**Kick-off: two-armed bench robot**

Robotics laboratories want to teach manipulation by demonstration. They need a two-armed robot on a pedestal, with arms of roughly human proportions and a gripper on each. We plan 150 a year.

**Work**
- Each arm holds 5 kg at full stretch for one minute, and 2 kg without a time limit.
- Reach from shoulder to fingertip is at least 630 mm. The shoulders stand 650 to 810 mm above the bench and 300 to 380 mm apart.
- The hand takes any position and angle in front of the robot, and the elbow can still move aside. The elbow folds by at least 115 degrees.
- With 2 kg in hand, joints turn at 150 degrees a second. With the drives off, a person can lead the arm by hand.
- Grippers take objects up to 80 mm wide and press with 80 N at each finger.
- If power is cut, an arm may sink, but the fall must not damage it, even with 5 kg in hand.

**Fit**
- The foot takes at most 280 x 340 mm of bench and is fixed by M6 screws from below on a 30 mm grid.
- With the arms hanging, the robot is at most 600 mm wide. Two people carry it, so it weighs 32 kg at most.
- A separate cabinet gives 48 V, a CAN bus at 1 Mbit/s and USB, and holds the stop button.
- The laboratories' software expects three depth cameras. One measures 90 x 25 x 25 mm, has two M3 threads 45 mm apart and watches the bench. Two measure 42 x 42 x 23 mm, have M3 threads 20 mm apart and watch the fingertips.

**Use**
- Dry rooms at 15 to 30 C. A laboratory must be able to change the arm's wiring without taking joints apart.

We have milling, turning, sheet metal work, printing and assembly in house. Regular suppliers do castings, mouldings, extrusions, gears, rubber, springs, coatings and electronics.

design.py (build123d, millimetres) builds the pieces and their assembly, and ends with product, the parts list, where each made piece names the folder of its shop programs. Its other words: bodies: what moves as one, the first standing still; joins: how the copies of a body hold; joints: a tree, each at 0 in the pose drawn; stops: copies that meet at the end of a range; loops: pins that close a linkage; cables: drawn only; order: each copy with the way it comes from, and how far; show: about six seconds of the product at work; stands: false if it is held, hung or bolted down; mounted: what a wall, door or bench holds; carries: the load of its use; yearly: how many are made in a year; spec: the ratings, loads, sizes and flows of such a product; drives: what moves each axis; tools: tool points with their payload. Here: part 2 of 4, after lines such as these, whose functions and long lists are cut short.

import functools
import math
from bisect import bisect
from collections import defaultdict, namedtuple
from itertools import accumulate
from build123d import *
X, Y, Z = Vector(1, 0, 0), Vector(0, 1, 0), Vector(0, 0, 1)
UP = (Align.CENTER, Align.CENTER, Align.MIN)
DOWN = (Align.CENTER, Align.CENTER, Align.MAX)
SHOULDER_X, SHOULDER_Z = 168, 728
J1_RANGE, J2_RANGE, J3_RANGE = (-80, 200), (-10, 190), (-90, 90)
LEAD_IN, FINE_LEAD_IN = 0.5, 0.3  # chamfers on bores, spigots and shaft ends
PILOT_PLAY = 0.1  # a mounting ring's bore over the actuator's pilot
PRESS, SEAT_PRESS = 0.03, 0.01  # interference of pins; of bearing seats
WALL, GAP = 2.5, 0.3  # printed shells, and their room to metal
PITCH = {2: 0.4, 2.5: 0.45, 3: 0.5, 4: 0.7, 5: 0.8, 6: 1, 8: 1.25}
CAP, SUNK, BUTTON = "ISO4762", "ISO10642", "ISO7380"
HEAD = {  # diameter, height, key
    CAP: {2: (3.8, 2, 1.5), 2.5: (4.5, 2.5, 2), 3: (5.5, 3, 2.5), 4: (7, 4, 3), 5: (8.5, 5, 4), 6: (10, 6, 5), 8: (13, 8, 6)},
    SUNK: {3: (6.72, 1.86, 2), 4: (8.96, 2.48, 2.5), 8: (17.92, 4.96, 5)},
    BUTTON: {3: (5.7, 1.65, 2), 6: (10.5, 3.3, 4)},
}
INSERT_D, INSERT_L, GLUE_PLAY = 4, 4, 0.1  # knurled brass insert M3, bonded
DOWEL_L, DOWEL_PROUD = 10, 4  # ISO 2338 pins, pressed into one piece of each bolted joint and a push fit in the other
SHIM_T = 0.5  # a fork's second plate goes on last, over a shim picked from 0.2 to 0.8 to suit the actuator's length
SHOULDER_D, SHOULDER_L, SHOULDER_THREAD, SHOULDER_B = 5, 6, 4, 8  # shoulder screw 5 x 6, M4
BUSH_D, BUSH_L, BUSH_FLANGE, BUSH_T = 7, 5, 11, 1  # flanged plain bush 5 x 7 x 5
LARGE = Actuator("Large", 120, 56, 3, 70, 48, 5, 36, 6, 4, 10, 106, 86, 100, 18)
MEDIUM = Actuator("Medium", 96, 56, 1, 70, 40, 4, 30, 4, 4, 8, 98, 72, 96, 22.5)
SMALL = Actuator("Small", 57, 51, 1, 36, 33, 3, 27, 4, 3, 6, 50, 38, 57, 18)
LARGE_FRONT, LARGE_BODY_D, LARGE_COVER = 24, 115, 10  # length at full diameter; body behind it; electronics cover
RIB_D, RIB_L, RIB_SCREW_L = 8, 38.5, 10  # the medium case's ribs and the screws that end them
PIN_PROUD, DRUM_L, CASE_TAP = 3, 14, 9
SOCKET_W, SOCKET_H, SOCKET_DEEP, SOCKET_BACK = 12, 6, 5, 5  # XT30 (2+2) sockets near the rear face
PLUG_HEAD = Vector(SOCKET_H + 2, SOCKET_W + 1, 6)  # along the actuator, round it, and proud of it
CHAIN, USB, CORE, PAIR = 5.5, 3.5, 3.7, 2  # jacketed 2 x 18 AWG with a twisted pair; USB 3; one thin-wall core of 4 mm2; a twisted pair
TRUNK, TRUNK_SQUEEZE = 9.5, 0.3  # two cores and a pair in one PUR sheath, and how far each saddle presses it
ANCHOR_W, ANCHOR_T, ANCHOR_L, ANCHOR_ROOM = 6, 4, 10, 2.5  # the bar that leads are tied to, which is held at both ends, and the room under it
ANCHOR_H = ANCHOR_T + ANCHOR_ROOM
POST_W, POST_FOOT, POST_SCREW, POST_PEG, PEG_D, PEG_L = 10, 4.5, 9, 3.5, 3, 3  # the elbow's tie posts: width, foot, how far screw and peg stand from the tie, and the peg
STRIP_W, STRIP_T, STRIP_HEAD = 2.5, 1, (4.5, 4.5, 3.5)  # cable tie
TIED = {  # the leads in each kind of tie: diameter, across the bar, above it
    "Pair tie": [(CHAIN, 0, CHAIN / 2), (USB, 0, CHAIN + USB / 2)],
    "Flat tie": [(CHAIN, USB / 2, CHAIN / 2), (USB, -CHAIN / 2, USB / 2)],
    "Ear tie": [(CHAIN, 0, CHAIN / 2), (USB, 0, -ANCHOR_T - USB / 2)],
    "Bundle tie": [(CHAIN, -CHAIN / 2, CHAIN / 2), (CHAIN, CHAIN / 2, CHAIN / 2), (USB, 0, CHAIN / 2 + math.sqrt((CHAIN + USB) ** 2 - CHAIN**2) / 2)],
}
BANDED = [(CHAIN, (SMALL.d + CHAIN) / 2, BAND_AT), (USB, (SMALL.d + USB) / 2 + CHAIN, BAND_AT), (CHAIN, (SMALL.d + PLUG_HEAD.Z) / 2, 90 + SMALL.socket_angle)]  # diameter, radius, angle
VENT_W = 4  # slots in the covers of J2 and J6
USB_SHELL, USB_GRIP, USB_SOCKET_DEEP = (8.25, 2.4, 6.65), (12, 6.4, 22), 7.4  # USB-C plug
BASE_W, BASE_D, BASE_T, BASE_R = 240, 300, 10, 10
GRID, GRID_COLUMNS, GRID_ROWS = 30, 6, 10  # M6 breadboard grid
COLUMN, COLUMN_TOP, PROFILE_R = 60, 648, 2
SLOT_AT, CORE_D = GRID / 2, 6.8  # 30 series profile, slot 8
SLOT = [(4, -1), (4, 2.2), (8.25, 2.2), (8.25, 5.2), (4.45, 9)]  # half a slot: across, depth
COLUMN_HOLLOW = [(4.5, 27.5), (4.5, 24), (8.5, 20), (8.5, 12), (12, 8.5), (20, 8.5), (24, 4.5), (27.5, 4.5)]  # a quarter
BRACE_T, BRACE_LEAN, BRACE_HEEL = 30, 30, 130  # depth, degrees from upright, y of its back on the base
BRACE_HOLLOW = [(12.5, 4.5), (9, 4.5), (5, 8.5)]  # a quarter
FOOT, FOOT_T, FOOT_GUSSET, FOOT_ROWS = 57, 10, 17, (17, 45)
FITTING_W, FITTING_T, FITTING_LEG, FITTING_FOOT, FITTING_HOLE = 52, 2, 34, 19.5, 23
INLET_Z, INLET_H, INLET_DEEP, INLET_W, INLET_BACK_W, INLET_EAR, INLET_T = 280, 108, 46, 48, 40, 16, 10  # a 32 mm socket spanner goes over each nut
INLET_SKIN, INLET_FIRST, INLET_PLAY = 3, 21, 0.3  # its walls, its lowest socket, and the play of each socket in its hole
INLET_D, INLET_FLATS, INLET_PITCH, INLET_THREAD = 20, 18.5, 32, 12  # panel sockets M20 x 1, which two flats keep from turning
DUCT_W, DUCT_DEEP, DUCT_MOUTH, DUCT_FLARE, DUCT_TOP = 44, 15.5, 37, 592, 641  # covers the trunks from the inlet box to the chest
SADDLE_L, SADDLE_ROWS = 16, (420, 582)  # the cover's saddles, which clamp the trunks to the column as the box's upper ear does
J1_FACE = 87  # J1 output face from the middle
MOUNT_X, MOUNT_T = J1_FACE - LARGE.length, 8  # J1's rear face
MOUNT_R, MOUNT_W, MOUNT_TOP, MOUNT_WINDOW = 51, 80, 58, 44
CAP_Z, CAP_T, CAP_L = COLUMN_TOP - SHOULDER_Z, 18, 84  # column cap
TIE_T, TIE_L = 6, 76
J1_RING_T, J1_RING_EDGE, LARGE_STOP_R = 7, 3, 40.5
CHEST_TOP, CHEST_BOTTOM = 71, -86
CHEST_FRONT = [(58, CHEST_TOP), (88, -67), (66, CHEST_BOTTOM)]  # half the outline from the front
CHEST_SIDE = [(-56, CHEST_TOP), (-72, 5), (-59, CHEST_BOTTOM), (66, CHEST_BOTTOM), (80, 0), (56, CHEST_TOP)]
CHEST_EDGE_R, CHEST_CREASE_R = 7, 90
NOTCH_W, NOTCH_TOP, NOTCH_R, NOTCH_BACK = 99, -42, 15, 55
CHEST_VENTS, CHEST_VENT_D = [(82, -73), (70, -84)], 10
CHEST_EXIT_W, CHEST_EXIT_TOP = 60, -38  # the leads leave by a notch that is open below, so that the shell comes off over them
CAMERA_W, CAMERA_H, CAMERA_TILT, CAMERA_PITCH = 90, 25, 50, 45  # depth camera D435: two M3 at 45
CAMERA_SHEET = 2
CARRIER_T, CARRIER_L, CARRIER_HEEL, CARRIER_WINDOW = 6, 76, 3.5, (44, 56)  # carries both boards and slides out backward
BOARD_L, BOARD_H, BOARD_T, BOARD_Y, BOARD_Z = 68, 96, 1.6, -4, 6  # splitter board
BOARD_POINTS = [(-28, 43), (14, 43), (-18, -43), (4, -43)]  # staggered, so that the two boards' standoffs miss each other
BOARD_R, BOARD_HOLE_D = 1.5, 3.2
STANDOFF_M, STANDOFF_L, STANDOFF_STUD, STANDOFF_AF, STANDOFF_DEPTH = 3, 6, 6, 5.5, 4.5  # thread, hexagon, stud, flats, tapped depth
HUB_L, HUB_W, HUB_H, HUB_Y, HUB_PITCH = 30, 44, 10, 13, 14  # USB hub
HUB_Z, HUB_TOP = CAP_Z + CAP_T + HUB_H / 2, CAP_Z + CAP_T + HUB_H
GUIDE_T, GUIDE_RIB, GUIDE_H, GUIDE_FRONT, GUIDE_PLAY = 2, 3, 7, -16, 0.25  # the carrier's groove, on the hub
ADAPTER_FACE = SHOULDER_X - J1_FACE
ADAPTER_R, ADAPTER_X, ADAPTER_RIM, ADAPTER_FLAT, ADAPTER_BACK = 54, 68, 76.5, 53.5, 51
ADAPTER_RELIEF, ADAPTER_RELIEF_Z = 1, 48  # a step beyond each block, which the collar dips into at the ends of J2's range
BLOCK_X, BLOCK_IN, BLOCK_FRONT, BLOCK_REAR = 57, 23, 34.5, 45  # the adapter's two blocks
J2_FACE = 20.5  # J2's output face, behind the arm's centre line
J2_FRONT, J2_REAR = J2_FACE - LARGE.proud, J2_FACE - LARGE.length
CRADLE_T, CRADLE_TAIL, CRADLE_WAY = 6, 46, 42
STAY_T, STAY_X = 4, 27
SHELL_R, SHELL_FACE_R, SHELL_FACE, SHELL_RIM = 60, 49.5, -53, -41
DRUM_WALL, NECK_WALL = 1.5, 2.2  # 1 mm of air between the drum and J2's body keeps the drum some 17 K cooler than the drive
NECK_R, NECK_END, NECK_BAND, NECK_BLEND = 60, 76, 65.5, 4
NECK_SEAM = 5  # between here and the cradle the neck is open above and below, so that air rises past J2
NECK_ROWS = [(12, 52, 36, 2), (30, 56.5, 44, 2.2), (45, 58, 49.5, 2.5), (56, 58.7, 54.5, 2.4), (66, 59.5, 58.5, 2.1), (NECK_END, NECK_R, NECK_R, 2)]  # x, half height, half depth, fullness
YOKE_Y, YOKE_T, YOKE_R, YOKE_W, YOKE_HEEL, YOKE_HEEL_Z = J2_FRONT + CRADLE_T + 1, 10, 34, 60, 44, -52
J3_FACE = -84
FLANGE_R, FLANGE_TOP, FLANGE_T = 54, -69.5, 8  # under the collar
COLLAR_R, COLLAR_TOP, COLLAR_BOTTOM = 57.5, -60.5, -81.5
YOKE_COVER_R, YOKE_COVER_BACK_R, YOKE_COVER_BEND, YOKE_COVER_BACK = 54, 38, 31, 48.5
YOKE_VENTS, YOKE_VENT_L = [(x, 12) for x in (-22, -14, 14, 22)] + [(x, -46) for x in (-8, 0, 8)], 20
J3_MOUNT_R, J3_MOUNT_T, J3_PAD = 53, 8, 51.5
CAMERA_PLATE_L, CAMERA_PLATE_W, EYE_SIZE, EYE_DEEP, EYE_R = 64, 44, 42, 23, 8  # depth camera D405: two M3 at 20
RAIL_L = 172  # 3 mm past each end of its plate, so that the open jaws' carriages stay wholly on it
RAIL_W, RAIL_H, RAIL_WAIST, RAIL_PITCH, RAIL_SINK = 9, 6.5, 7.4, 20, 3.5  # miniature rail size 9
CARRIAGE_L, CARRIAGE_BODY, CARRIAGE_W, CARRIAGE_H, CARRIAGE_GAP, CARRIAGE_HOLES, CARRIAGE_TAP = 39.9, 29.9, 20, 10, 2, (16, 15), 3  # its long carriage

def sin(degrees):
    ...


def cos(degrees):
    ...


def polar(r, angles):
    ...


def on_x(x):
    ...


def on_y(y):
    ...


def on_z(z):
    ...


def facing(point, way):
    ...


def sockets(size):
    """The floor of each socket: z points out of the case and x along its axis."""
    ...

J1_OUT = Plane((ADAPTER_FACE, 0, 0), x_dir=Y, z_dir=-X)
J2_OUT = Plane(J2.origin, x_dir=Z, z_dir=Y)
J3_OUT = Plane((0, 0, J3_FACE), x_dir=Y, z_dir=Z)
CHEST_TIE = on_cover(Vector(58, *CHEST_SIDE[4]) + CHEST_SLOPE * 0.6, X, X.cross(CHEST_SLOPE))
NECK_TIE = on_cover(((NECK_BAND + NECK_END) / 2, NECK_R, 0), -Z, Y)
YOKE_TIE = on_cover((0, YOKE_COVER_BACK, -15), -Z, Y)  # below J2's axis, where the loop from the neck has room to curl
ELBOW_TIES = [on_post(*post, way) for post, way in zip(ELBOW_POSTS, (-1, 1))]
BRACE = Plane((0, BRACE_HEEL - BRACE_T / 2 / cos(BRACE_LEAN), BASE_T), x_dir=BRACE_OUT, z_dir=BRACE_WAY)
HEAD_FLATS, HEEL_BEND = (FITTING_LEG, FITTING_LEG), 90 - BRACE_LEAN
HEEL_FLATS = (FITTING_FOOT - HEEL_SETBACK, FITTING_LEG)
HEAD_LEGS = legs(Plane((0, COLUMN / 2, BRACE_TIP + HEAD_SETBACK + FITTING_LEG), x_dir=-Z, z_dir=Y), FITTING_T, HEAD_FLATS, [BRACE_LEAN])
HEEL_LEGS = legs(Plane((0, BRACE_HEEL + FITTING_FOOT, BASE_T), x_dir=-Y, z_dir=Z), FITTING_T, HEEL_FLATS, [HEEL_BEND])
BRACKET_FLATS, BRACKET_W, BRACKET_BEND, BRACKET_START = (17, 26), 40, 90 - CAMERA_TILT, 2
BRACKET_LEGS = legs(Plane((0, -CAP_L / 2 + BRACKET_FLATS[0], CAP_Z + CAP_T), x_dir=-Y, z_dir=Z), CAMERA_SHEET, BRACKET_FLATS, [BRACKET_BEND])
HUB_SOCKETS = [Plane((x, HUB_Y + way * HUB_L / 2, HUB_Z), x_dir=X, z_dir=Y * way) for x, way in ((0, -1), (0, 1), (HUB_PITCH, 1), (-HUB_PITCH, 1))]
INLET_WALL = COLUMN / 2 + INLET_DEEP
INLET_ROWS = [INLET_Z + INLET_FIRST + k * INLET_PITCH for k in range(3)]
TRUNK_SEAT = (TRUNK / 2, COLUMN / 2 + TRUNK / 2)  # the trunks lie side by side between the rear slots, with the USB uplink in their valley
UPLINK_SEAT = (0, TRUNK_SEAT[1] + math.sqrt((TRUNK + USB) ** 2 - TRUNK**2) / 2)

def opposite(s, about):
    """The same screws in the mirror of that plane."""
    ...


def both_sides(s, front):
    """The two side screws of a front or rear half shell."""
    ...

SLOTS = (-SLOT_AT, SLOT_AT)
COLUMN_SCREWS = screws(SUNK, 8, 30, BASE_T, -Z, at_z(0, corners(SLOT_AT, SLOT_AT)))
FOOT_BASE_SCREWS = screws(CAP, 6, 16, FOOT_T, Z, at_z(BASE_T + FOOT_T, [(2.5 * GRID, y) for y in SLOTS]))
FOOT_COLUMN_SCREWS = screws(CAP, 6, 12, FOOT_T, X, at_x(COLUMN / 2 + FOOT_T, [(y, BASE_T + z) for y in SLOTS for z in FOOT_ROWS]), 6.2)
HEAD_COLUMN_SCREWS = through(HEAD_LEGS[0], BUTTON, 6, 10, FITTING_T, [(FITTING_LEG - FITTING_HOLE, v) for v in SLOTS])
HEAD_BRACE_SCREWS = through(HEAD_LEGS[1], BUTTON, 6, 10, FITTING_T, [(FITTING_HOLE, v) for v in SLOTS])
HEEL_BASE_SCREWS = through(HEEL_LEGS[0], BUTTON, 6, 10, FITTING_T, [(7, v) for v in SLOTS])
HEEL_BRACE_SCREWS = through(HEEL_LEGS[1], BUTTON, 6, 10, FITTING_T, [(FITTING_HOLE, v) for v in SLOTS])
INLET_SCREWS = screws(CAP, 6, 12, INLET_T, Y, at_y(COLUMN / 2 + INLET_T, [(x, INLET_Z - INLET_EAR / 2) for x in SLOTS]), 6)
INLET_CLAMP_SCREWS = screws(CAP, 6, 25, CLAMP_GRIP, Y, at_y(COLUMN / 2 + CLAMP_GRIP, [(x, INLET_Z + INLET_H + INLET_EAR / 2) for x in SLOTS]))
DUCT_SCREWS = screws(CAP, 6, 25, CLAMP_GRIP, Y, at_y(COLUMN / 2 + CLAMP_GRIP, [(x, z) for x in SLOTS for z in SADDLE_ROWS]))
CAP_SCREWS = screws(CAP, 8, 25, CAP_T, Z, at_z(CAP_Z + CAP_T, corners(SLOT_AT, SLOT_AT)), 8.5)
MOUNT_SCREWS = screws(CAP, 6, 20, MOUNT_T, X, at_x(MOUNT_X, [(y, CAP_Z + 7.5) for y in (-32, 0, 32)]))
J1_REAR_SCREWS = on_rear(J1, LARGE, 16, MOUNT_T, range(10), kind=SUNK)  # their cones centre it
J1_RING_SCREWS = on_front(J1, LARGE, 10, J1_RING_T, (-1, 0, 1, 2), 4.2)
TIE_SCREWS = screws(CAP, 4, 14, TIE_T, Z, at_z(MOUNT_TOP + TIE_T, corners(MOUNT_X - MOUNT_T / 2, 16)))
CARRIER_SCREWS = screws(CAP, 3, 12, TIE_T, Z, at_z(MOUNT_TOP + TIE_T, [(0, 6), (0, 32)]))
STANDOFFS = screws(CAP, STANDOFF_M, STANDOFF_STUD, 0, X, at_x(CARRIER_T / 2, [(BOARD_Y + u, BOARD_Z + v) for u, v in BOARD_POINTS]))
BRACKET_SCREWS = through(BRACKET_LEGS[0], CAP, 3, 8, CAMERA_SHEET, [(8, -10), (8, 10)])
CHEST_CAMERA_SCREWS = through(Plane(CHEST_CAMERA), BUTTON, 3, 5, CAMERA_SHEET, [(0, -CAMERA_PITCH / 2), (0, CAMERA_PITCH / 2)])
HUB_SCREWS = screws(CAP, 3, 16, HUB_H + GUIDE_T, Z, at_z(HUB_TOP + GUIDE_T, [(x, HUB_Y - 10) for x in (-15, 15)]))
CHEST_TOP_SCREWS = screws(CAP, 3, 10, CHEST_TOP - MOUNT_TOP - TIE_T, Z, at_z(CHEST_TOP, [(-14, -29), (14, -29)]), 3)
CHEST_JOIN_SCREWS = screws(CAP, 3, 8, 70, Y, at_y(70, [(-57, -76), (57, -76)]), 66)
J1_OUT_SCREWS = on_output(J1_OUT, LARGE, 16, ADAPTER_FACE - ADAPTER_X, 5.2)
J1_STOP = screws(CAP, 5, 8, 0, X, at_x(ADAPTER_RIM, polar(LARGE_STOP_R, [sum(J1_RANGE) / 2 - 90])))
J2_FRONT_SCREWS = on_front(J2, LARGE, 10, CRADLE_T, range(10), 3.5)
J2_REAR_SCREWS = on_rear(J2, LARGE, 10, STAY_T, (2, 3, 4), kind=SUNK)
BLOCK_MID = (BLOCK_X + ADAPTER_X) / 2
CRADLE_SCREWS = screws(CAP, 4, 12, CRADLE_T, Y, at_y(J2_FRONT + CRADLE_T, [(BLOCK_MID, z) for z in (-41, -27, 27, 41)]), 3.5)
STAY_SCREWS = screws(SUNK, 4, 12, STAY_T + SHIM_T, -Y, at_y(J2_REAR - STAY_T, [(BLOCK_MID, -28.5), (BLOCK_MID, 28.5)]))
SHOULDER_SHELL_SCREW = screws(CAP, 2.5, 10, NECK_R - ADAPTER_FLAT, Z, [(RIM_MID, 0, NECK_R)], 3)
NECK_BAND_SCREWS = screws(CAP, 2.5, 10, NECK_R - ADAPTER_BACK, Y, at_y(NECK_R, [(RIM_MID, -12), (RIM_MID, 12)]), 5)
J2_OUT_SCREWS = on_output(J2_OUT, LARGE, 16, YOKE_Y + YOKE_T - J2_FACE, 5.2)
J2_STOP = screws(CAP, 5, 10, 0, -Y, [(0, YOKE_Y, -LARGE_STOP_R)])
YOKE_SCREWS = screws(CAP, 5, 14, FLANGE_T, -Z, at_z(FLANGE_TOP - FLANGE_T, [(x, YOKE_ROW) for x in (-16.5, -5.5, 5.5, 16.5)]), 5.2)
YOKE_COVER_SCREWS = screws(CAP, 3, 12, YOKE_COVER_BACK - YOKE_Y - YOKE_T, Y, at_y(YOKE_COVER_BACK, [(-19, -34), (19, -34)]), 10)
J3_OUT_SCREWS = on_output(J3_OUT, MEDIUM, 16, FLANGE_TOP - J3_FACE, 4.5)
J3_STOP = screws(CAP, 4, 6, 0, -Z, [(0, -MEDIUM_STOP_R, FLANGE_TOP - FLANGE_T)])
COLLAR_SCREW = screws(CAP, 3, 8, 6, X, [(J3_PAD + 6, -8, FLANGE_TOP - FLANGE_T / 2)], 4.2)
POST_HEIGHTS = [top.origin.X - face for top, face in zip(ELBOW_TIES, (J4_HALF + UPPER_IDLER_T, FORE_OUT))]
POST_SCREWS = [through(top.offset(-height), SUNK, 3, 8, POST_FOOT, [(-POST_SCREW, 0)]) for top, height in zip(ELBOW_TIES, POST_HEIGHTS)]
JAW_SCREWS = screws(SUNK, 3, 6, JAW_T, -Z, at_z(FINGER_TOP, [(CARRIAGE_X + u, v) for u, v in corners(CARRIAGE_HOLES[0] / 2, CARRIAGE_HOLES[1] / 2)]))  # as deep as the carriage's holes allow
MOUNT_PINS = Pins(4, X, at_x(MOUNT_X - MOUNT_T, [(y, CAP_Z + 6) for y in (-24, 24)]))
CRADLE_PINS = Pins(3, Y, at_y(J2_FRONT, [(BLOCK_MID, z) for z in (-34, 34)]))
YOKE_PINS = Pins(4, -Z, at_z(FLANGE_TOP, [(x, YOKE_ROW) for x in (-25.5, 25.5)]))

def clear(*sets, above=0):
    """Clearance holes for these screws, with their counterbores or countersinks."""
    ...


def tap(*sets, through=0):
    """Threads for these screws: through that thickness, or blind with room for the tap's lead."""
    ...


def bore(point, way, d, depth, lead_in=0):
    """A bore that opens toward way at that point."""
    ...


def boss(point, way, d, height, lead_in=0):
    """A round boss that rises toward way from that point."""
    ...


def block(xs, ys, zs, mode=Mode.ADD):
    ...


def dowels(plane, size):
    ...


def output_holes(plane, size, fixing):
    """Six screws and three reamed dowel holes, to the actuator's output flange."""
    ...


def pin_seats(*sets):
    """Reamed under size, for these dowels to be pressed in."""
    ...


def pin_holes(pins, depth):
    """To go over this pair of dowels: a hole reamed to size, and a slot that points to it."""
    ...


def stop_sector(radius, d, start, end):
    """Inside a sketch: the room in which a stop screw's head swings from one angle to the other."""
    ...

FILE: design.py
def round_inside(sketch, radius):
    """Inside a sketch: rounds each hollow corner, as a cutter leaves it."""
    face, hollow = sketch.sketch_local.face(), []
    for corner in face.vertices():
        at = Vector(corner)
        ways = [(e.position_at(0.01) if (e @ 0 - at).length < 1e-5 else e.position_at(0.99)) - at for e in face.edges() if min((e @ 0 - at).length, (e @ 1 - at).length) < 1e-5]
        if len(ways) == 2 and ways[0].get_angle(ways[1]) < 172 and not face.is_inside(at + (ways[0].normalized() + ways[1].normalized()).normalized() * 0.05):
            hollow.append(corner)
    fillet(hollow, radius)


def bend(planes, t, flats, angles, width):
    """A bent strip of one width."""
    for plane, flat in zip(planes, flats):
        with Locations(plane):
            Box(flat, width, t, align=(Align.MIN, Align.CENTER, Align.MIN))
    for plane, flat, angle in zip(planes, flats, angles):
        end = plane.location * Pos(flat, 0, t / 2) * Face.make_rect(width, t, Plane.YZ)
        axis = Axis(plane.from_local_coords((flat, 0, 2 * t if angle > 0 else -t)), plane.y_dir * (-1 if angle > 0 else 1))
        revolve(end, axis, abs(angle))


def tie_bridge(top):
    """On a cover: the leads lie on it, and their tie passes under it."""
    with Locations(top):
        Box(ANCHOR_L, ANCHOR_W, ANCHOR_H + 1.5, align=DOWN)
        with Locations((0, 0, -ANCHOR_T)):
            Box(STRIP_W + 1.5, ANCHOR_W, ANCHOR_ROOM, align=DOWN, mode=Mode.SUBTRACT)


def post_holes(k, thickness):
    """In a side plate, for the screw and the peg of that tie post."""
    tap(POST_SCREWS[k], through=thickness)
    bore(ELBOW_TIES[k].from_local_coords((POST_PEG, 0, -POST_HEIGHTS[k])), X, PEG_D + 0.2, thickness)


def section(x, half, low, high, n):
    """An outline across x: half wide, from low to high; n is 2 for an ellipse and more for a fuller one."""
    edges = []
    for reach in (high, low):
        turns = [k * math.pi / 400 for k in range(401)]
        fine = [Vector(x, half * math.copysign(abs(math.cos(t)) ** (2 / n), math.cos(t)), reach * math.sin(t) ** (2 / n) if 0 < k < 400 else 0) for k, t in enumerate(turns)]
        run = [0, *accumulate((b - a).length for a, b in zip(fine, fine[1:]))]
        spots = [(bisect(run, s := run[-1] * k / 12) - 1, s) for k in range(1, 12)]
        points = [fine[0], *(fine[i] + (fine[i + 1] - fine[i]) * ((s - run[i]) / (run[i + 1] - run[i])) for i, s in spots), fine[-1]]
        ways = [Vector(0, 0, way * reach).normalized() * (run[-1] / 12) for way in (1, -1)]
        edges.append(Edge.make_spline(points, ways, parameters=list(range(13)), scale=False))
    return Wire(edges)


def even(rows, count):
    """Rows at even steps, on curves that pass through the given ones and never overshoot them."""
    steps = [b[0] - a[0] for a, b in zip(rows, rows[1:])]
    rates = [[(v - u) / h for u, v in zip(a, b)] for a, b, h in zip(rows, rows[1:], steps)]
    slopes = [rates[0], *([2 * p * q / (p + q) if p * q > 0 else 0 for p, q in zip(a, b)] for a, b in zip(rates, rates[1:])), rates[-1]]
    out = []
    for i in range(count):
        s, k = i * sum(steps) / (count - 1), 0
        while k < len(steps) - 1 and s > steps[k]:
            s, k = s - steps[k], k + 1
        t, h = s / steps[k], steps[k]
        out.append([(1 + 2 * t) * (1 - t) ** 2 * a + t * (1 - t) ** 2 * h * p + t * t * (3 - 2 * t) * b + t * t * (t - 1) * h * q for a, b, p, q in zip(rows[k], rows[k + 1], slopes[k], slopes[k + 1])])
    return out


def body(rows, wall=0, count=12, at=Plane.XY):
    """A smooth solid along x through rows (x, half width, below, above, fullness). With a wall: the room inside it, which runs past both ends."""
    if wall:
        near = [(rows[max(k - 1, 0)], rows[min(k + 1, len(rows) - 1)]) for k in range(len(rows))]
        rows = [(r[0] + (k == len(rows) - 1) - (k == 0), *(r[i] - wall * math.hypot(1, (b[i] - a[i]) / (b[0] - a[0])) for i in (1, 2, 3)), r[4]) for k, (r, (a, b)) in enumerate(zip(rows, near))]
    return Solid.make_loft([at * section(x, half, -low, high, n) for x, half, low, high, n in even(rows, count)])


UPRIGHT = Plane((0, 0, 0), x_dir=Z, z_dir=Y)  # for bodies along z: below is the front, above the back


def prism(z0, z1, half, front, back, n):
    return Solid.extrude(Face(UPRIGHT * section(z0, half, -front, back, n)), Z * (z1 - z0))


# ---- Bought parts ----
def make_screw(kind, d, length):
    head, height, key = HEAD[kind][d]
    top = 0 if kind == SUNK else height
    with BuildPart() as screw:
        with BuildSketch(Plane.XZ):
            with BuildLine():
                tip = [(0, top), (0, -length), (0.4 * d, -length), (d / 2, 0.1 * d - length)]
                if kind == CAP:
                    Polyline(*tip, (d / 2, 0), (head / 2, 0), (head / 2, 0.9 * height), (head / 2 - 0.1 * height, height), close=True)
                elif kind == SUNK:
                    Polyline(*tip, (d / 2, -height), (head / 2, 0), close=True)
                else:
                    Polyline((0.25 * head, height), *tip, (d / 2, 0), (head / 2, 0), (head / 2, 0.15 * height))
                    RadiusArc((head / 2, 0.15 * height), (0.25 * head, height), -0.6 * head)
            make_face()
        revolve(axis=Axis.Z)
        with BuildSketch(on_z(top)):
            RegularPolygon(key / 2, 6, major_radius=False)
        extrude(amount=-0.55 * height, mode=Mode.SUBTRACT)
    return screw.part


def make_tube(outside, inside, z0, z1):
    """A bearing ring, a washer or a threaded insert."""
    with BuildPart() as tube:
        boss((0, 0, z0), Z, outside, z1 - z0)
        bore((0, 0, z1), Z, inside, z1 - z0)
    return tube.part


def make_inner_ring(size):
    return make_tube(size.ring, size.bore, 0, size.width)


def make_outer_ring(size):
    """With the balls and shields, which stand back from its faces."""
    with BuildPart() as ring:
        add(make_tube(size.outside, size.ring + 0.1, 0, size.width))
        for z, way in ((0, -Z), (size.width, Z)):
            bore((0, 0, z), way, size.outside - (size.ring - size.bore), 0.3)
    return ring.part


def make_shoulder_screw(length):
    with BuildPart() as screw:
        boss((0, 0, length), Z, 9, 4, 0.35)
        boss((0, 0, 0), Z, SHOULDER_D - 0.02, length)
        boss((0, 0, 0), -Z, SHOULDER_THREAD, SHOULDER_B, 0.4)
        with BuildSketch(on_z(length + 4)):
            RegularPolygon(1.25, 6, major_radius=False)
        extrude(amount=-2, mode=Mode.SUBTRACT)
    return screw.part


def make_pin(d, length):
    with BuildPart() as pin:
        Cylinder(d / 2, length, align=UP)
        chamfer(pin.edges().filter_by(GeomType.CIRCLE), d / 10)
    return pin.part


def tie_round(bundle, head):
    """A tie drawn tight round that outline; head: the point of the outline, toward +x, where its lock lies."""
    with BuildPart() as tie:
        with BuildSketch():
            add(bundle)
            offset(amount=STRIP_T)
            add(bundle, mode=Mode.SUBTRACT)
        extrude(amount=STRIP_W / 2, both=True)
        with Locations(facing(Vector(head) + X * STRIP_T / 2, X)):
            Box(*STRIP_HEAD, align=UP)
    return tie.part


def make_tie(name):
    """Round its leads and the bar, whose top is z = 0; the leads run along x."""
    with BuildSketch() as bundle:
        with BuildLine():
            Polyline((-ANCHOR_W / 2, 0), (-ANCHOR_W / 2, -ANCHOR_T), (ANCHOR_W / 2, -ANCHOR_T), (ANCHOR_W / 2, 0))
            for d, across, above in TIED[name]:
                CenterArc((across, above), d / 2, -90, 360)
        make_hull()
    return Plane.YZ * tie_round(bundle.sketch, max((across + d / 2, above) for d, across, above in TIED[name]))


def make_band():
    """The long tie round the gripper's motor and its leads."""
    with BuildSketch() as bundle:
        with BuildLine():
            for d, r, angle in [(SMALL.d, 0, 0), *BANDED]:
                CenterArc(polar(r, [angle + 45])[0], d / 2, -90, 360)
        make_hull()
    return Rot(0, 0, -45) * tie_round(bundle.sketch, (SMALL.d / 2, 0))


def make_usb_plug():
    """Its shell points to -z."""
    with BuildPart() as plug:
        with BuildSketch():
            RectangleRounded(*USB_GRIP[:2], 2.5)
        extrude(amount=USB_GRIP[2])
        with BuildSketch():
            SlotOverall(*USB_SHELL[:2])
        extrude(amount=-USB_SHELL[2])
    return plug.part


def make_bush():
    with BuildPart() as bush:
        boss((0, 0, 0), Z, BUSH_FLANGE, BUSH_T)
        boss((0, 0, 0), -Z, BUSH_D + 2 * PRESS, BUSH_L - BUSH_T, 0.3)  # oversize, as it is sold
        bore((0, 0, BUSH_T), Z, SHOULDER_D + 0.05, BUSH_L)
    return bush.part


def make_slot_nut():
    """For the 30 series slot 8; its shoulders bear on z = 0 and the slot runs along x."""
    half = [(3.8, 1), (3.8, 0), (7.8, 0), (7.8, -2.8), (5, -5.6)]
    with BuildPart() as nut:
        with BuildSketch(Plane.YZ):
            Polygon(*half, *[(-u, v) for u, v in half[::-1]], align=None)
        extrude(amount=8, both=True)
        bore((0, 0, 1), Z, 6, 7)
    return nut.part


def make_standoff():
    with BuildPart() as standoff:
        Cylinder(0.59 * STANDOFF_AF, STANDOFF_L, align=UP)
        chamfer(standoff.edges().filter_by(GeomType.CIRCLE), 0.08 * STANDOFF_AF)  # turned ends, which cut the hexagon's corners
        with BuildSketch():
            RegularPolygon(STANDOFF_AF / 2, 6, major_radius=False, rotation=30)
        extrude(amount=STANDOFF_L, mode=Mode.INTERSECT)
        with Locations((0, 0, STANDOFF_L)):
            Cylinder(STANDOFF_M / 2, STANDOFF_DEPTH, align=DOWN, mode=Mode.SUBTRACT)  # female thread, at its major diameter
        Cylinder(STANDOFF_M / 2 - 0.65 * PITCH[STANDOFF_M], 1.5 * PITCH[STANDOFF_M], align=DOWN)  # undercut
        with Locations((0, 0, -1.5 * PITCH[STANDOFF_M])):
            Cylinder(STANDOFF_M / 2, STANDOFF_STUD - 1.5 * PITCH[STANDOFF_M], align=DOWN)  # stud
        chamfer(standoff.edges().group_by(Axis.Z)[0], 0.6 * PITCH[STANDOFF_M])
    return standoff.part


def case_threads(size):
    """Mouth and floor of each tapped hole."""
    angles = [k * 360 / size.count for k in range(size.count)]
    return [((u, v, z), (u, v, z + way * CASE_TAP)) for pcd, z, way in ((size.front_pcd, -size.proud, -1), (size.rear_pcd, -size.length, 1)) for u, v in polar(pcd / 2, angles)]


def output_threads(size):
    return [((u, v, 0), (u, v, -CASE_TAP)) for u, v in polar(size.out_pcd / 2, range(30, 360, 60))]


def plug_nose(mode):
    """A plug's keyed nose, or its socket."""
    Box(SOCKET_H, SOCKET_W + PRESS * (mode == Mode.ADD), SOCKET_DEEP, align=UP, mode=mode)
    with Locations((SOCKET_H / 2, 0, 0)):
        Box(1.6, 2, SOCKET_DEEP, align=UP, mode=mode)


def make_case(size):
    front, length = (0, 0, -size.proud), size.length - size.proud
    with BuildPart() as case:
        if size is LARGE:
            boss(front, -Z, size.d, LARGE_FRONT, 1)
            boss(front, -Z, LARGE_BODY_D, length - LARGE_COVER, 1)
        boss(front, -Z, size.rear_d, length, 1.2)
        if size is MEDIUM:
            with Locations(front), PolarLocations(size.front_pcd / 2, size.count):
                Cylinder(RIB_D / 2, RIB_L, align=DOWN)
                Cylinder(RIB_D / 2 - 1, RIB_L + RIB_SCREW_L, align=DOWN)
        boss(front, Z, size.pilot, 0.7 * size.proud)
        bore((0, 0, 0), Z, size.flange + 0.1, DRUM_L + 0.05)
        with Locations(*[(Vector(a) + Vector(b)) / 2 for a, b in case_threads(size)]):
            Cylinder(size.m / 2, CASE_TAP, mode=Mode.SUBTRACT)
        with Locations(*sockets(size)):
            plug_nose(Mode.SUBTRACT)
    return case.part


def make_output(size):
    with BuildPart() as output:
        Cylinder(size.flange / 2, DRUM_L, align=DOWN)
        for point in dowels(Plane.XY, size):
            boss(point, Z, size.pin - 0.02, PIN_PROUD, 0.4)
        with Locations(*[mouth for mouth, _ in output_threads(size)]):
            Cylinder(size.out_m / 2, CASE_TAP, align=DOWN, mode=Mode.SUBTRACT)
    return output.part


def make_plug():
    with BuildPart() as plug:
        with BuildSketch(on_z(SOCKET_DEEP)):
            RectangleRounded(PLUG_HEAD.X, PLUG_HEAD.Y, 2)
        extrude(amount=PLUG_HEAD.Z)
        with Locations((0, 0, 0)):
            plug_nose(Mode.ADD)
    return plug.part


def make_inlet_socket():
    with BuildPart() as socket:
        boss((0, 0, 0), Z, INLET_D + 6, 2, 0.5)
        boss((0, 0, 0), Z, INLET_D + 1, 12, 0.5)
        boss((0, 0, 0), -Z, INLET_D, INLET_THREAD, 0.5)
        for side in (-1, 1):
            block((side * INLET_FLATS / 2, side * INLET_D), (-INLET_D, INLET_D), (-INLET_THREAD, 0), Mode.SUBTRACT)
        bore((0, 0, 12), Z, INLET_D - 4, 9)
        block((-1, 1), (INLET_D / 2 - 3.5, INLET_D / 2 - 1), (3, 12))  # key
    return socket.part


def make_inlet_nut():
    with BuildPart() as nut:
        with BuildSketch():
            RegularPolygon(11.5, 6, major_radius=False)
            Circle(INLET_D / 2, mode=Mode.SUBTRACT)
        extrude(amount=4)
    return nut.part


def make_hub():
    with BuildPart() as hub:
        with BuildSketch(on_z(CAP_Z + CAP_T)), Locations((0, HUB_Y)):
            RectangleRounded(HUB_W, HUB_L, 3)
        extrude(amount=HUB_H)
        with BuildSketch(*HUB_SOCKETS):  # USB-C sockets, drawn to the springs that grip the plug's shell
            SlotOverall(USB_SHELL[0] - PRESS, USB_SHELL[1] - PRESS)
        extrude(amount=-USB_SOCKET_DEEP, mode=Mode.SUBTRACT)
        clear(HUB_SCREWS)
    return hub.part


def make_chest_camera():
    """Its back lies on z = 0 and it looks along -z."""
    with BuildPart() as camera:
        with BuildSketch():
            SlotOverall(CAMERA_W, CAMERA_H, rotation=90)
        extrude(amount=-CAMERA_H)
        fillet(camera.edges().group_by(Axis.Z)[0], 1.4)
        with BuildSketch(on_z(-CAMERA_H)):
            SlotOverall(CAMERA_W - 4, CAMERA_H - 4, rotation=90)
        extrude(amount=1, mode=Mode.SUBTRACT)
        with Locations((CAMERA_H / 2, 0, -6)), GridLocations(1, 3, 1, 21):  # vents
            Box(2, 1.4, 7, mode=Mode.SUBTRACT)
        for v in (-CAMERA_PITCH / 2, CAMERA_PITCH / 2):
            bore((0, v, 0), Z, 3, 4)
        block((-4, 2), (CAMERA_W / 2 - 1, CAMERA_W / 2 + 5), (-7, -1))  # its angled USB plug
    return camera.part


def make_camera_glass():
    with BuildPart() as glass:
        with BuildSketch(on_z(-CAMERA_H)):
            SlotOverall(CAMERA_W - 4, CAMERA_H - 4, rotation=90)
        extrude(amount=1)
    return glass.part


def make_hand_camera():
    with BuildPart() as camera:
        with BuildSketch():
            RectangleRounded(EYE_SIZE, EYE_SIZE, EYE_R - 1)
        extrude(amount=-EYE_DEEP)
        chamfer(camera.edges().group_by(Axis.Z)[0], 0.8)
        with BuildSketch(on_z(-13)):  # the seam of its housing
            Rectangle(EYE_SIZE + 2, EYE_SIZE + 2)
            RectangleRounded(EYE_SIZE - 0.8, EYE_SIZE - 0.8, EYE_R - 1.4, mode=Mode.SUBTRACT)
        extrude(amount=0.5, mode=Mode.SUBTRACT)
        for v in (-1, 1):
            bore((0, 10 * v, 0), Z, 3, 4)
            bore((0, 9 * v, -EYE_DEEP), -Z, 9, 1)  # lenses
        block((-EYE_SIZE / 2, 4 - EYE_SIZE / 2), (-6, 6), (-11, -7), Mode.SUBTRACT)  # USB socket
    return camera.part


def rail_bar(length, play):
    w, waist, h = RAIL_W / 2 + play, RAIL_WAIST / 2 + play, RAIL_H
    half = [(w, -play), (w, 0.45 * h), (waist, 0.58 * h), (waist, 0.68 * h), (w, 0.8 * h), (w, h + play)]
    with BuildPart() as bar:
        with BuildSketch(Plane.YZ):
            Polygon(*half, *[(-u, v) for u, v in half[::-1]], align=None)
        extrude(amount=length / 2, both=True)
    return bar.part


def make_rail():
    with BuildPart() as rail:
        add(rail_bar(RAIL_L, 0))
        with Locations((0, 0, RAIL_H)), GridLocations(RAIL_PITCH, 1, 8, 1):
            CounterBoreHole(3.5 / 2, 6 / 2, RAIL_SINK)
    return rail.part


def make_carriage():
    with BuildPart() as carriage:
        block((-CARRIAGE_BODY / 2, CARRIAGE_BODY / 2), (-CARRIAGE_W / 2, CARRIAGE_W / 2), (CARRIAGE_GAP, CARRIAGE_H))
        block((-CARRIAGE_L / 2, CARRIAGE_L / 2), (0.25 - CARRIAGE_W / 2, CARRIAGE_W / 2 - 0.25), (CARRIAGE_GAP, CARRIAGE_H - 0.3))  # end caps
        add(rail_bar(CARRIAGE_L, 0.05), mode=Mode.SUBTRACT)
        with Locations((0, 0, CARRIAGE_H)), GridLocations(*CARRIAGE_HOLES, 2, 2):
            Cylinder(JAW_SCREWS.d / 2, CARRIAGE_TAP, align=DOWN, mode=Mode.SUBTRACT)
    return carriage.part


# ---- Pedestal ----
def grid_holes():
    """The M6 grid, less the six places that the screws of the column and of the brace's heel take."""
    points = [((i - (GRID_COLUMNS - 1) / 2) * GRID, (j - (GRID_ROWS - 1) / 2) * GRID) for i in range(GRID_COLUMNS) for j in range(GRID_ROWS)]
    return [(x, y) for x, y in points if abs(x) > SLOT_AT or SLOT_AT < abs(y) and y < BRACE_HEEL]


def make_base_plate():
    with BuildPart() as plate:
        with BuildSketch():
            RectangleRounded(BASE_W, BASE_D, BASE_R)
            with Locations(*grid_holes()):
                Circle(3, mode=Mode.SUBTRACT)
        extrude(amount=BASE_T)
        tap(HEEL_BASE_SCREWS, through=BASE_T)
        clear(COLUMN_SCREWS)
    return plate.part

def profile(depth, quarter):
    """The section of a 30 series profile, COLUMN long in y and depth in x."""
    across = SLOTS if depth == COLUMN else (0,)
    half = quarter + [(u, -v) for u, v in quarter[::-1]] if depth == COLUMN else [(u, -v) for u, v in quarter[::-1]] + quarter
    with BuildSketch() as sketch:
        RectangleRounded(depth, COLUMN, PROFILE_R)
        for angle, reach, places in ((0, COLUMN, across), (180, COLUMN, across), (90, depth, SLOTS), (270, depth, SLOTS)):
            with Locations(*[Rot(0, 0, angle) * Pos(u, -reach / 2) for u in places]):
                Polygon(*SLOT, *[(-u, v) for u, v in SLOT[::-1]], align=None, mode=Mode.SUBTRACT)
        Polygon(*half, *[(-u, -v) for u, v in half], align=None, mode=Mode.SUBTRACT)
        with Locations(*[(u, v) for u in across for v in SLOTS]):
            Circle(CORE_D / 2, mode=Mode.SUBTRACT)
    return sketch.sketch


def make_column():
    with BuildPart() as column:
        extrude(Pos(0, 0, BASE_T) * profile(COLUMN, COLUMN_HOLLOW), COLUMN_TOP - BASE_T, dir=Z)
        tap(COLUMN_SCREWS, CAP_SCREWS._replace(seats=[p + Z * SHOULDER_Z for p in CAP_SCREWS.seats]))
    return column.part


BRACE_L = (BRACE.origin.Y - COLUMN / 2) / sin(BRACE_LEAN)  # along its middle


def make_brace():
    """Along z, its back toward +x; mitred to the base and to the column."""
    with BuildPart() as brace:
        extrude(Pos(0, 0, -BRACE_T) * profile(BRACE_T, BRACE_HOLLOW), BRACE_L + 2 * BRACE_T, dir=Z)
        split(bisect_by=Plane((0, 0, 0), z_dir=(sin(BRACE_LEAN), 0, cos(BRACE_LEAN))), keep=Keep.TOP)
        split(bisect_by=Plane((0, 0, BRACE_L), z_dir=(cos(BRACE_LEAN), 0, -sin(BRACE_LEAN))), keep=Keep.TOP)
    return brace.part


FOOT_OUTLINE = [(COLUMN / 2 + u, BASE_T + v) for u, v in ((0, 0), (FOOT, 0), (FOOT, FOOT_T), (FOOT_T + FOOT_GUSSET, FOOT_T), (FOOT_T, FOOT_T + FOOT_GUSSET), (FOOT_T, FOOT), (0, FOOT))]


def make_foot_bracket():
    with BuildPart() as bracket:
        with BuildSketch(Plane.XZ):
            Polygon(*FOOT_OUTLINE, align=None)
        extrude(amount=COLUMN / 2, both=True)
        clear(FOOT_BASE_SCREWS)
        clear(FOOT_COLUMN_SCREWS, above=FOOT_GUSSET)
    return bracket.part


def make_brace_head():
    with BuildPart() as fitting:
        bend(HEAD_LEGS, FITTING_T, HEAD_FLATS, [BRACE_LEAN], FITTING_W)
        clear(HEAD_COLUMN_SCREWS, HEAD_BRACE_SCREWS)
    return fitting.part


def make_brace_heel():
    with BuildPart() as fitting:
        bend(HEEL_LEGS, FITTING_T, HEEL_FLATS, [HEEL_BEND], FITTING_W)
        clear(HEEL_BASE_SCREWS, HEEL_BRACE_SCREWS)
    return fitting.part


def trunk_grooves(z0, z1):
    """A saddle's grooves, a little too shallow for the sheaths, which it so presses against the column."""
    with BuildSketch(on_z(z0)) as grooves:
        with Locations(*[(side * TRUNK_SEAT[0], TRUNK_SEAT[1] - TRUNK_SQUEEZE) for side in (-1, 1)]):
            Circle(TRUNK / 2 + 0.1)
            Rectangle(TRUNK + 0.2, TRUNK, align=(Align.CENTER, Align.MAX))
        with Locations(UPLINK_SEAT):
            Circle(USB / 2)
            Rectangle(USB, TRUNK, align=(Align.CENTER, Align.MAX))
    extrude(grooves.sketch, z1 - z0, dir=Z, mode=Mode.SUBTRACT)


def make_inlet_box():
    """Open toward the column and screwed to it at both ends; the trunks leave under its upper ear, which clamps them."""
    top = INLET_Z + INLET_H
    with BuildPart() as box:
        for inset, mode in ((0, Mode.ADD), (INLET_SKIN, Mode.SUBTRACT)):
            with BuildSketch(on_z(INLET_Z + inset)) as plan:
                half = [(INLET_W / 2 - inset, COLUMN / 2), (INLET_BACK_W / 2 - inset, INLET_WALL - inset)]
                Polygon(*half, *[(-x, y) for x, y in half[::-1]], align=None)
                fillet(plan.vertices().group_by(Axis.Y)[-1], 4 - inset)
            extrude(amount=INLET_H - 2 * inset, mode=mode)
        block((-INLET_W / 2, INLET_W / 2), (COLUMN / 2, COLUMN / 2 + INLET_T), (INLET_Z + INLET_SKIN, INLET_Z - INLET_EAR))
        block((-DUCT_W / 2, DUCT_W / 2), (COLUMN / 2, COLUMN / 2 + DUCT_DEEP), (top - INLET_SKIN, top + INLET_EAR))
        trunk_grooves(top - INLET_SKIN, top + INLET_EAR)
        clear(INLET_SCREWS, INLET_CLAMP_SCREWS)
        with BuildSketch(on_y(INLET_WALL)):
            with Locations(*[(0, z) for z in INLET_ROWS]):
                Circle((INLET_D + INLET_PLAY) / 2)
            Rectangle(INLET_FLATS + INLET_PLAY, 2 * top, mode=Mode.INTERSECT)
        extrude(amount=INLET_SKIN, mode=Mode.SUBTRACT)
    return box.part


def make_trunk_cover():
    """A channel on the column's back; it flares where the trunks rise past the column's cap."""
    foot = INLET_Z + INLET_H + INLET_EAR + GAP
    with BuildPart() as cover:
        for wall, mode in ((0, Mode.ADD), (WALL, Mode.SUBTRACT)):
            with BuildSketch(Plane.YZ):
                back = [(DUCT_DEEP, foot), (DUCT_DEEP, DUCT_FLARE), (DUCT_MOUTH, DUCT_TOP - 15), (DUCT_MOUTH, DUCT_TOP)]
                Polygon((COLUMN / 2, foot), *[(COLUMN / 2 + deep - wall, z + wall * (0 < k < 3) / 4) for k, (deep, z) in enumerate(back)], (COLUMN / 2, DUCT_TOP), align=None)
            extrude(amount=DUCT_W / 2 - wall, both=True, mode=mode)
        for z in SADDLE_ROWS:
            block((-DUCT_W / 2, DUCT_W / 2), (COLUMN / 2, COLUMN / 2 + DUCT_DEEP), (z - SADDLE_L / 2, z + SADDLE_L / 2))
            trunk_grooves(z - SADDLE_L / 2, z + SADDLE_L / 2)
        clear(DUCT_SCREWS)
    return cover.part


# ---- Chest ----
def make_column_cap():
    with BuildPart() as cap:
        with BuildSketch(on_z(CAP_Z)):
            RectangleRounded(2 * (MOUNT_X - MOUNT_T), CAP_L, 2)
        extrude(amount=CAP_T)
        clear(CAP_SCREWS)
        tap(MOUNT_SCREWS, opposite(MOUNT_SCREWS, Plane.YZ), BRACKET_SCREWS, HUB_SCREWS)
        pin_seats(MOUNT_PINS, opposite(MOUNT_PINS, Plane.YZ))
    return cap.part


def make_mount_plate():
    with BuildPart() as plate:
        with BuildSketch(on_x(MOUNT_X - MOUNT_T)) as outline:
            with Locations((0, (MOUNT_TOP + CAP_Z) / 2)):
                RectangleRounded(MOUNT_W, MOUNT_TOP - CAP_Z, 4)
            Circle(MOUNT_R)
            round_inside(outline, 10)
            Circle(MOUNT_WINDOW / 2, mode=Mode.SUBTRACT)
        extrude(amount=MOUNT_T)
        clear(J1_REAR_SCREWS, MOUNT_SCREWS)
        pin_holes(MOUNT_PINS, MOUNT_T)
        tap(TIE_SCREWS)
    return plate.part


def make_tie_plate():
    with BuildPart() as plate:
        with BuildSketch(on_z(MOUNT_TOP)):
            RectangleRounded(2 * MOUNT_X + 4, TIE_L, 6)
        extrude(amount=TIE_T)
        clear(TIE_SCREWS, CARRIER_SCREWS)
        tap(CHEST_TOP_SCREWS, opposite(CHEST_TOP_SCREWS, Plane.XZ), through=TIE_T)
    return plate.part


def make_j1_stop_ring():
    swing = (J1_RANGE[1] - J1_RANGE[0]) / 2
    with BuildPart() as ring:
        with BuildSketch(on_x(J1_FACE - LARGE.proud)):
            Circle(LARGE.d / 2)
            Circle((LARGE.pilot + PILOT_PLAY) / 2, mode=Mode.SUBTRACT)
            stop_sector(LARGE_STOP_R, J1_STOP.d, -90 - swing, swing - 90)
            with Locations((0, J1_RING_EDGE)):
                Rectangle(2 * LARGE.d, LARGE.d, align=(Align.CENTER, Align.MAX), mode=Mode.SUBTRACT)
        extrude(amount=J1_RING_T)
        clear(J1_RING_SCREWS)
    return ring.part


def make_board_carrier():
    """Stands in the guide's groove; its heel meets the guide's end when the screw holes are in line."""
    foot = HUB_TOP + GUIDE_T + GUIDE_PLAY
    with BuildPart() as carrier:
        with BuildSketch(on_x(-CARRIER_T / 2)):
            with Locations((0, MOUNT_TOP)):
                RectangleRounded(CARRIER_L, MOUNT_TOP - foot, 2, align=(Align.CENTER, Align.MAX))
            with Locations((CARRIER_L / 2, foot)):
                RectangleRounded(CARRIER_L / 2 - HUB_Y - HUB_L / 2 - GUIDE_PLAY, 2 * CARRIER_HEEL, 1, align=(Align.MAX, Align.CENTER))
            with Locations((0, BOARD_Z)):
                RectangleRounded(*CARRIER_WINDOW, 8, mode=Mode.SUBTRACT)
        extrude(amount=CARRIER_T)
        tap(STANDOFFS, STANDOFFS._replace(seats=[Vector(p.X, p.Y, 2 * BOARD_Z - p.Z) for p in STANDOFFS.seats]), through=CARRIER_T)
        tap(CARRIER_SCREWS)
    return carrier.part


def make_carrier_guide():
    half, rear = CARRIER_T / 2 + GUIDE_PLAY, HUB_Y + HUB_L / 2
    with BuildPart() as guide:
        with BuildSketch(on_z(HUB_TOP)), Locations((0, HUB_Y)):
            RectangleRounded(HUB_W, HUB_L, 3)
        extrude(amount=GUIDE_T)
        block((-half - GUIDE_RIB, half + GUIDE_RIB), (GUIDE_FRONT, rear), (HUB_TOP, HUB_TOP + GUIDE_H))
        with BuildSketch(on_z(HUB_TOP + GUIDE_T)):
            side = [(half, GUIDE_FRONT), (half, rear - 4), (half + 1.5, rear)]  # flared, to lead the carrier in
            Polygon(*side, *[(-x, y) for x, y in side[::-1]], align=None)
        extrude(amount=GUIDE_H, mode=Mode.SUBTRACT)
        clear(HUB_SCREWS)
    return guide.part


def make_splitter_board():
    with BuildPart() as board:
        with BuildSketch():
            RectangleRounded(BOARD_L, BOARD_H, BOARD_R)
            with Locations(*BOARD_POINTS):
                Circle(BOARD_HOLE_D / 2, mode=Mode.SUBTRACT)
        extrude(amount=BOARD_T)
    return board.part


def bracket_face():
    """The part of the chest camera's bracket that lies behind the camera."""
    with BuildSketch() as face:
        with Locations(((BRACKET_START + BRACKET_FLATS[1]) / 2, 0)):
            RectangleRounded(BRACKET_FLATS[1] - BRACKET_START, CAMERA_W + 2, 10)
    return face.sketch


def make_camera_bracket():
    with BuildPart() as bracket:
        bend(BRACKET_LEGS, CAMERA_SHEET, BRACKET_FLATS, [BRACKET_BEND], BRACKET_W)
        extrude(BRACKET_LEGS[1] * bracket_face(), CAMERA_SHEET)
        clear(BRACKET_SCREWS, CHEST_CAMERA_SCREWS)
    return bracket.part


@functools.cache
def chest_body(inset):
    with BuildPart() as chest:
        with BuildSketch(Plane.XZ):
            Polygon(*CHEST_FRONT[::-1], *[(-x, z) for x, z in CHEST_FRONT], align=None)
            if inset:
                offset(amount=-inset, kind=Kind.INTERSECTION)
        extrude(amount=100, both=True)
        with BuildSketch(Plane.YZ) as side:
            Polygon(*CHEST_SIDE, align=None)
            if inset:
                offset(amount=-inset, kind=Kind.INTERSECTION)
            fillet(side.vertices().filter_by_position(Axis.Y, -20, 20), CHEST_CREASE_R - inset)
        extrude(amount=100, both=True, mode=Mode.INTERSECT)
        fillet([e for e in chest.edges() if not (abs(e.center().X) < 1 and abs(e.center().Z) < 40)], CHEST_EDGE_R - inset)
    return chest.part


def make_chest_shell(front):
    top_screws = CHEST_TOP_SCREWS if front else opposite(CHEST_TOP_SCREWS, Plane.XZ)
    with BuildPart() as bosses:
        for seat in top_screws.seats:
            boss((seat.X, seat.Y, MOUNT_TOP + TIE_T), Z, 11, 6)
        for seat in CHEST_JOIN_SCREWS.seats:
            boss((seat.X, 0, seat.Z), -Y if front else Y, 10.5, 14 if front else 66)
            block((seat.X - 2, seat.X + 2), (0, -14 if front else 66), (CHEST_BOTTOM, seat.Z))
        add(chest_body(1), mode=Mode.INTERSECT)
    with BuildPart() as shell:
        add(chest_body(0))
        add(chest_body(WALL), mode=Mode.SUBTRACT)
        split(bisect_by=Plane.XZ, keep=Keep.TOP if front else Keep.BOTTOM)
        add(bosses.part)
        Cylinder(LARGE.d / 2 + 0.7, 200, rotation=(0, 90, 0), mode=Mode.SUBTRACT)
        with BuildSketch(on_y(NOTCH_BACK)), Locations((0, NOTCH_TOP)):
            RectangleRounded(NOTCH_W, 80, NOTCH_R, align=(Align.CENTER, Align.MAX))
        extrude(amount=130, mode=Mode.SUBTRACT)
        clear(top_screws)
        if front:
            for seat in CHEST_JOIN_SCREWS.seats:
                bore((seat.X, 0, seat.Z), Y, INSERT_D + GLUE_PLAY, INSERT_L + 2)
        else:
            clear(CHEST_JOIN_SCREWS)
            for side in (-1, 1):
                for x, z in CHEST_VENTS:
                    bore((side * x, 80, z), Y, CHEST_VENT_D, 55)
            with BuildSketch(on_y(NOTCH_BACK - 1)), Locations((0, CHEST_EXIT_TOP)):
                RectangleRounded(CHEST_EXIT_W, 80, 8, align=(Align.CENTER, Align.MAX))
            extrude(amount=-30, mode=Mode.SUBTRACT)
            for turn in (1, -1):
                tie_bridge(CHEST_TIE.shift_origin(CHEST_TIE.origin + X * (turn - 1) * CHEST_TIE.origin.X))
    return shell.part


# ---- Shoulder ----
def make_adapter():
    """Joins J1's output to the two plates that hold J2."""
    with BuildPart() as adapter:
        with BuildSketch(on_x(ADAPTER_X)):
            Circle(ADAPTER_R)
            with Locations((ADAPTER_BACK, 0)):
                Rectangle(3 * ADAPTER_R, 2 * ADAPTER_FLAT, align=(Align.MAX, Align.CENTER), mode=Mode.INTERSECT)
        extrude(amount=ADAPTER_RIM - ADAPTER_X)
        boss((ADAPTER_RIM, 0, 0), X, LARGE.flange, ADAPTER_FACE - ADAPTER_RIM, LEAD_IN)
        with BuildSketch(on_x(BLOCK_X)) as blocks:
            Polygon((J2_REAR + SHIM_T, BLOCK_IN), (J2_FRONT, BLOCK_IN), (J2_FRONT, BLOCK_REAR), (0, BLOCK_REAR), (J2_REAR + 14, BLOCK_FRONT), (J2_REAR + SHIM_T, BLOCK_FRONT), align=None)
            fillet(blocks.vertices().sort_by_distance((J2_REAR + 14, BLOCK_FRONT))[0], 10)
            mirror(about=Plane.XZ)
        extrude(amount=ADAPTER_X - BLOCK_X)
        for way in (1, -1):
            block((ADAPTER_X, ADAPTER_X + ADAPTER_RELIEF), (-ADAPTER_R, ADAPTER_R), (way * ADAPTER_RELIEF_Z, way * ADAPTER_FLAT), Mode.SUBTRACT)
        output_holes(J1_OUT, LARGE, J1_OUT_SCREWS)
        tap(J1_STOP, opposite(J1_STOP, Plane.XY), through=ADAPTER_RIM - ADAPTER_X)  # one stop hole for each arm
        tap(CRADLE_SCREWS, STAY_SCREWS, SHOULDER_SHELL_SCREW, opposite(SHOULDER_SHELL_SCREW, Plane.XY), NECK_BAND_SCREWS)
        pin_seats(CRADLE_PINS)
    return adapter.part


def make_cradle():
    with BuildPart() as cradle:
        with BuildSketch(on_y(J2_FRONT + CRADLE_T)) as outline:
            Circle(LARGE.d / 2)
            RectangleRounded(ADAPTER_X - GAP, 2 * CRADLE_TAIL, 2, align=(Align.MIN, Align.CENTER))
            round_inside(outline, 6)
            with Locations((LARGE.d / 2, 0)):  # the way for J2's lead
                RectangleRounded(20, CRADLE_WAY, 4, align=(Align.MIN, Align.CENTER), mode=Mode.SUBTRACT)
            Circle((LARGE.pilot + PILOT_PLAY) / 2, mode=Mode.SUBTRACT)
            stop_sector(LARGE_STOP_R, J2_STOP.d, 270 - J2_RANGE[1], 270 - J2_RANGE[0])
        extrude(amount=CRADLE_T)
        clear(J2_FRONT_SCREWS, CRADLE_SCREWS)
        pin_holes(CRADLE_PINS, CRADLE_T)
    return cradle.part


def make_cradle_stay():
    with BuildPart() as stay:
        with BuildSketch(on_y(J2_REAR)), Locations((STAY_X, 0)):
            RectangleRounded(ADAPTER_X - GAP - STAY_X, 2 * BLOCK_FRONT, 4, align=(Align.MIN, Align.CENTER))
        extrude(amount=STAY_T)
        clear(J2_REAR_SCREWS, STAY_SCREWS)
    return stay.part


def make_stay_shim():
    with BuildPart() as shim:
        with BuildSketch(on_y(J2_REAR + SHIM_T)), Locations((BLOCK_MID, 0)):
            RectangleRounded(ADAPTER_X - BLOCK_X - 2 * GAP, 2 * BLOCK_FRONT, 2)
        extrude(amount=SHIM_T)
        clear(STAY_SCREWS)
    return shim.part


def collar_room(wall=0):
    """The dish that the collar dips into at each end of J2's range."""
    for end in J2_RANGE:
        with Locations(Rot(0, end, 0) * Pos(0, 0, COLLAR_TOP + 0.7 + wall)):
            Cylinder(COLLAR_R + 0.7 + wall, 30, align=DOWN, mode=Mode.SUBTRACT)


def shoulder_body(wall=0, neck_wall=0):
    with BuildPart() as skin:
        with BuildSketch():
            face, rim = Vector(SHELL_FACE_R - 0.4 * wall, SHELL_FACE + wall), Vector(SHELL_R - wall, SHELL_RIM + 0.4 * wall)
            tip = face + (face - rim) / 2  # the bevel runs on past the face until the neck is blended in
            Polygon((0, tip.Y), tip, rim, (rim.X, NECK_R), (0, NECK_R), align=None)
        revolve(axis=Axis.Y)
        fillet(skin.edges().filter_by(GeomType.CIRCLE).sort_by(Axis.Y)[1], 8 - wall)
        add(body([(x, depth, height, height, n) for x, height, depth, n in NECK_ROWS], neck_wall, 8))
        if not wall:
            fillet(skin.edges(Select.NEW), NECK_BLEND)
        bore((0, face.Y, 0), Y, 2 * face.X + 2, face.Y - tip.Y + 1)
    return skin.part


def make_shoulder_shell():
    with BuildPart() as room:
        add(shoulder_body(DRUM_WALL, NECK_WALL))
        collar_room(NECK_WALL)
        boss((0, J2_FRONT, 0), -Y, LARGE_BODY_D + 2 * GAP, J2_FRONT - J2_REAR)
        block((ADAPTER_X - 5, NECK_END), (-19, 19), (-ADAPTER_FLAT - GAP, ADAPTER_FLAT + GAP))
    with BuildPart() as shell:
        add(shoulder_body())
        add(room.part, mode=Mode.SUBTRACT)
        split(bisect_by=on_y(NECK_SEAM), keep=Keep.TOP)
        rim = J2_FRONT - LARGE_FRONT - 0.5  # behind this J2's front housing lies bare
        bore((0, J2_FRONT, 0), Y, 2 * SHELL_R + 1, J2_FRONT - rim)
        for way in (1, -1):
            block((ADAPTER_X + 0.5, NECK_END), (-NECK_SEAM, NECK_SEAM), (way * ADAPTER_FLAT, way * (NECK_R - 1.5)))
        collar_room()
        clear(SHOULDER_SHELL_SCREW, opposite(SHOULDER_SHELL_SCREW, Plane.XY), above=1)
    return shell.part


def make_neck_band():
    """Closes the shoulder shell's neck behind the adapter."""
    with BuildPart() as band:
        boss((NECK_BAND, 0, 0), X, 2 * NECK_R, NECK_END - NECK_BAND)
        bore((NECK_END, 0, 0), X, 2 * (NECK_R - WALL), NECK_END - NECK_BAND)
        split(bisect_by=on_y(NECK_SEAM + GAP), keep=Keep.BOTTOM)
        for seat in NECK_BAND_SCREWS.seats:
            block((ADAPTER_X + 0.5, NECK_END), (ADAPTER_BACK, NECK_R - 2.6), (seat.Z - 4.5, seat.Z + 4.5))
        collar_room()
        clear(NECK_BAND_SCREWS)
        tie_bridge(NECK_TIE)
    return band.part


def make_yoke():
    with BuildPart() as yoke:
        with BuildSketch(on_y(YOKE_Y + YOKE_T)) as outline:
            Circle(YOKE_R)
            Rectangle(YOKE_W, -FLANGE_TOP, align=(Align.CENTER, Align.MAX))
            round_inside(outline, 20)
        extrude(amount=YOKE_T)
        block((-YOKE_W / 2, YOKE_W / 2), (YOKE_Y, YOKE_HEEL), (FLANGE_TOP, YOKE_HEEL_Z))
        boss((0, YOKE_Y, 0), -Y, LARGE.flange, YOKE_Y - J2_FACE, LEAD_IN)
        output_holes(J2_OUT, LARGE, J2_OUT_SCREWS)
        tap(J2_STOP, YOKE_COVER_SCREWS, through=YOKE_T)
        tap(YOKE_SCREWS)
        pin_seats(YOKE_PINS)
    return yoke.part


def arch(y, radius, bottom):
    with BuildSketch(on_y(y)) as outline:
        Circle(radius)
        Rectangle(4 * radius, 2 * radius, align=(Align.CENTER, Align.MAX), mode=Mode.SUBTRACT)
        Rectangle(2 * radius, -bottom, align=(Align.CENTER, Align.MAX))
    return outline.sketch


def make_yoke_cover():
    with BuildPart() as cover:
        for wall, mode in ((0, Mode.ADD), (WALL, Mode.SUBTRACT)):
            rows = ((YOKE_Y, YOKE_COVER_R - wall), (YOKE_COVER_BEND - 0.4 * wall, YOKE_COVER_R - wall), (YOKE_COVER_BACK - wall, YOKE_COVER_BACK_R - 0.4 * wall))
            loft([arch(y, radius, COLLAR_TOP + 0.5) for y, radius in rows], ruled=True, mode=mode)
        for seat in YOKE_COVER_SCREWS.seats:
            boss((seat.X, YOKE_Y + YOKE_T, seat.Z), Y, 10.5, YOKE_COVER_BACK - YOKE_Y - YOKE_T - 1)
        clear(YOKE_COVER_SCREWS)
        with BuildSketch(on_y(YOKE_COVER_BACK)), Locations(*YOKE_VENTS):
            SlotOverall(YOKE_VENT_L, VENT_W, rotation=90)
        extrude(amount=WALL, mode=Mode.SUBTRACT)
        tie_bridge(YOKE_TIE)
    return cover.part


def make_j3_flange():
    with BuildPart() as flange:
        with BuildSketch(on_z(FLANGE_TOP)):
            Circle(FLANGE_R)
            Rectangle(2 * J3_PAD, 3 * FLANGE_R, mode=Mode.INTERSECT)
        extrude(amount=-FLANGE_T)
        boss((0, 0, FLANGE_TOP - FLANGE_T), -Z, MEDIUM.flange, FLANGE_TOP - FLANGE_T - J3_FACE, LEAD_IN)
        output_holes(J3_OUT, MEDIUM, J3_OUT_SCREWS)
        clear(YOKE_SCREWS)
        pin_holes(YOKE_PINS, DOWEL_PROUD + 1.5)
        tap(J3_STOP, through=FLANGE_T)
        tap(*both_sides(COLLAR_SCREW, True), *both_sides(COLLAR_SCREW, False))
    return flange.part
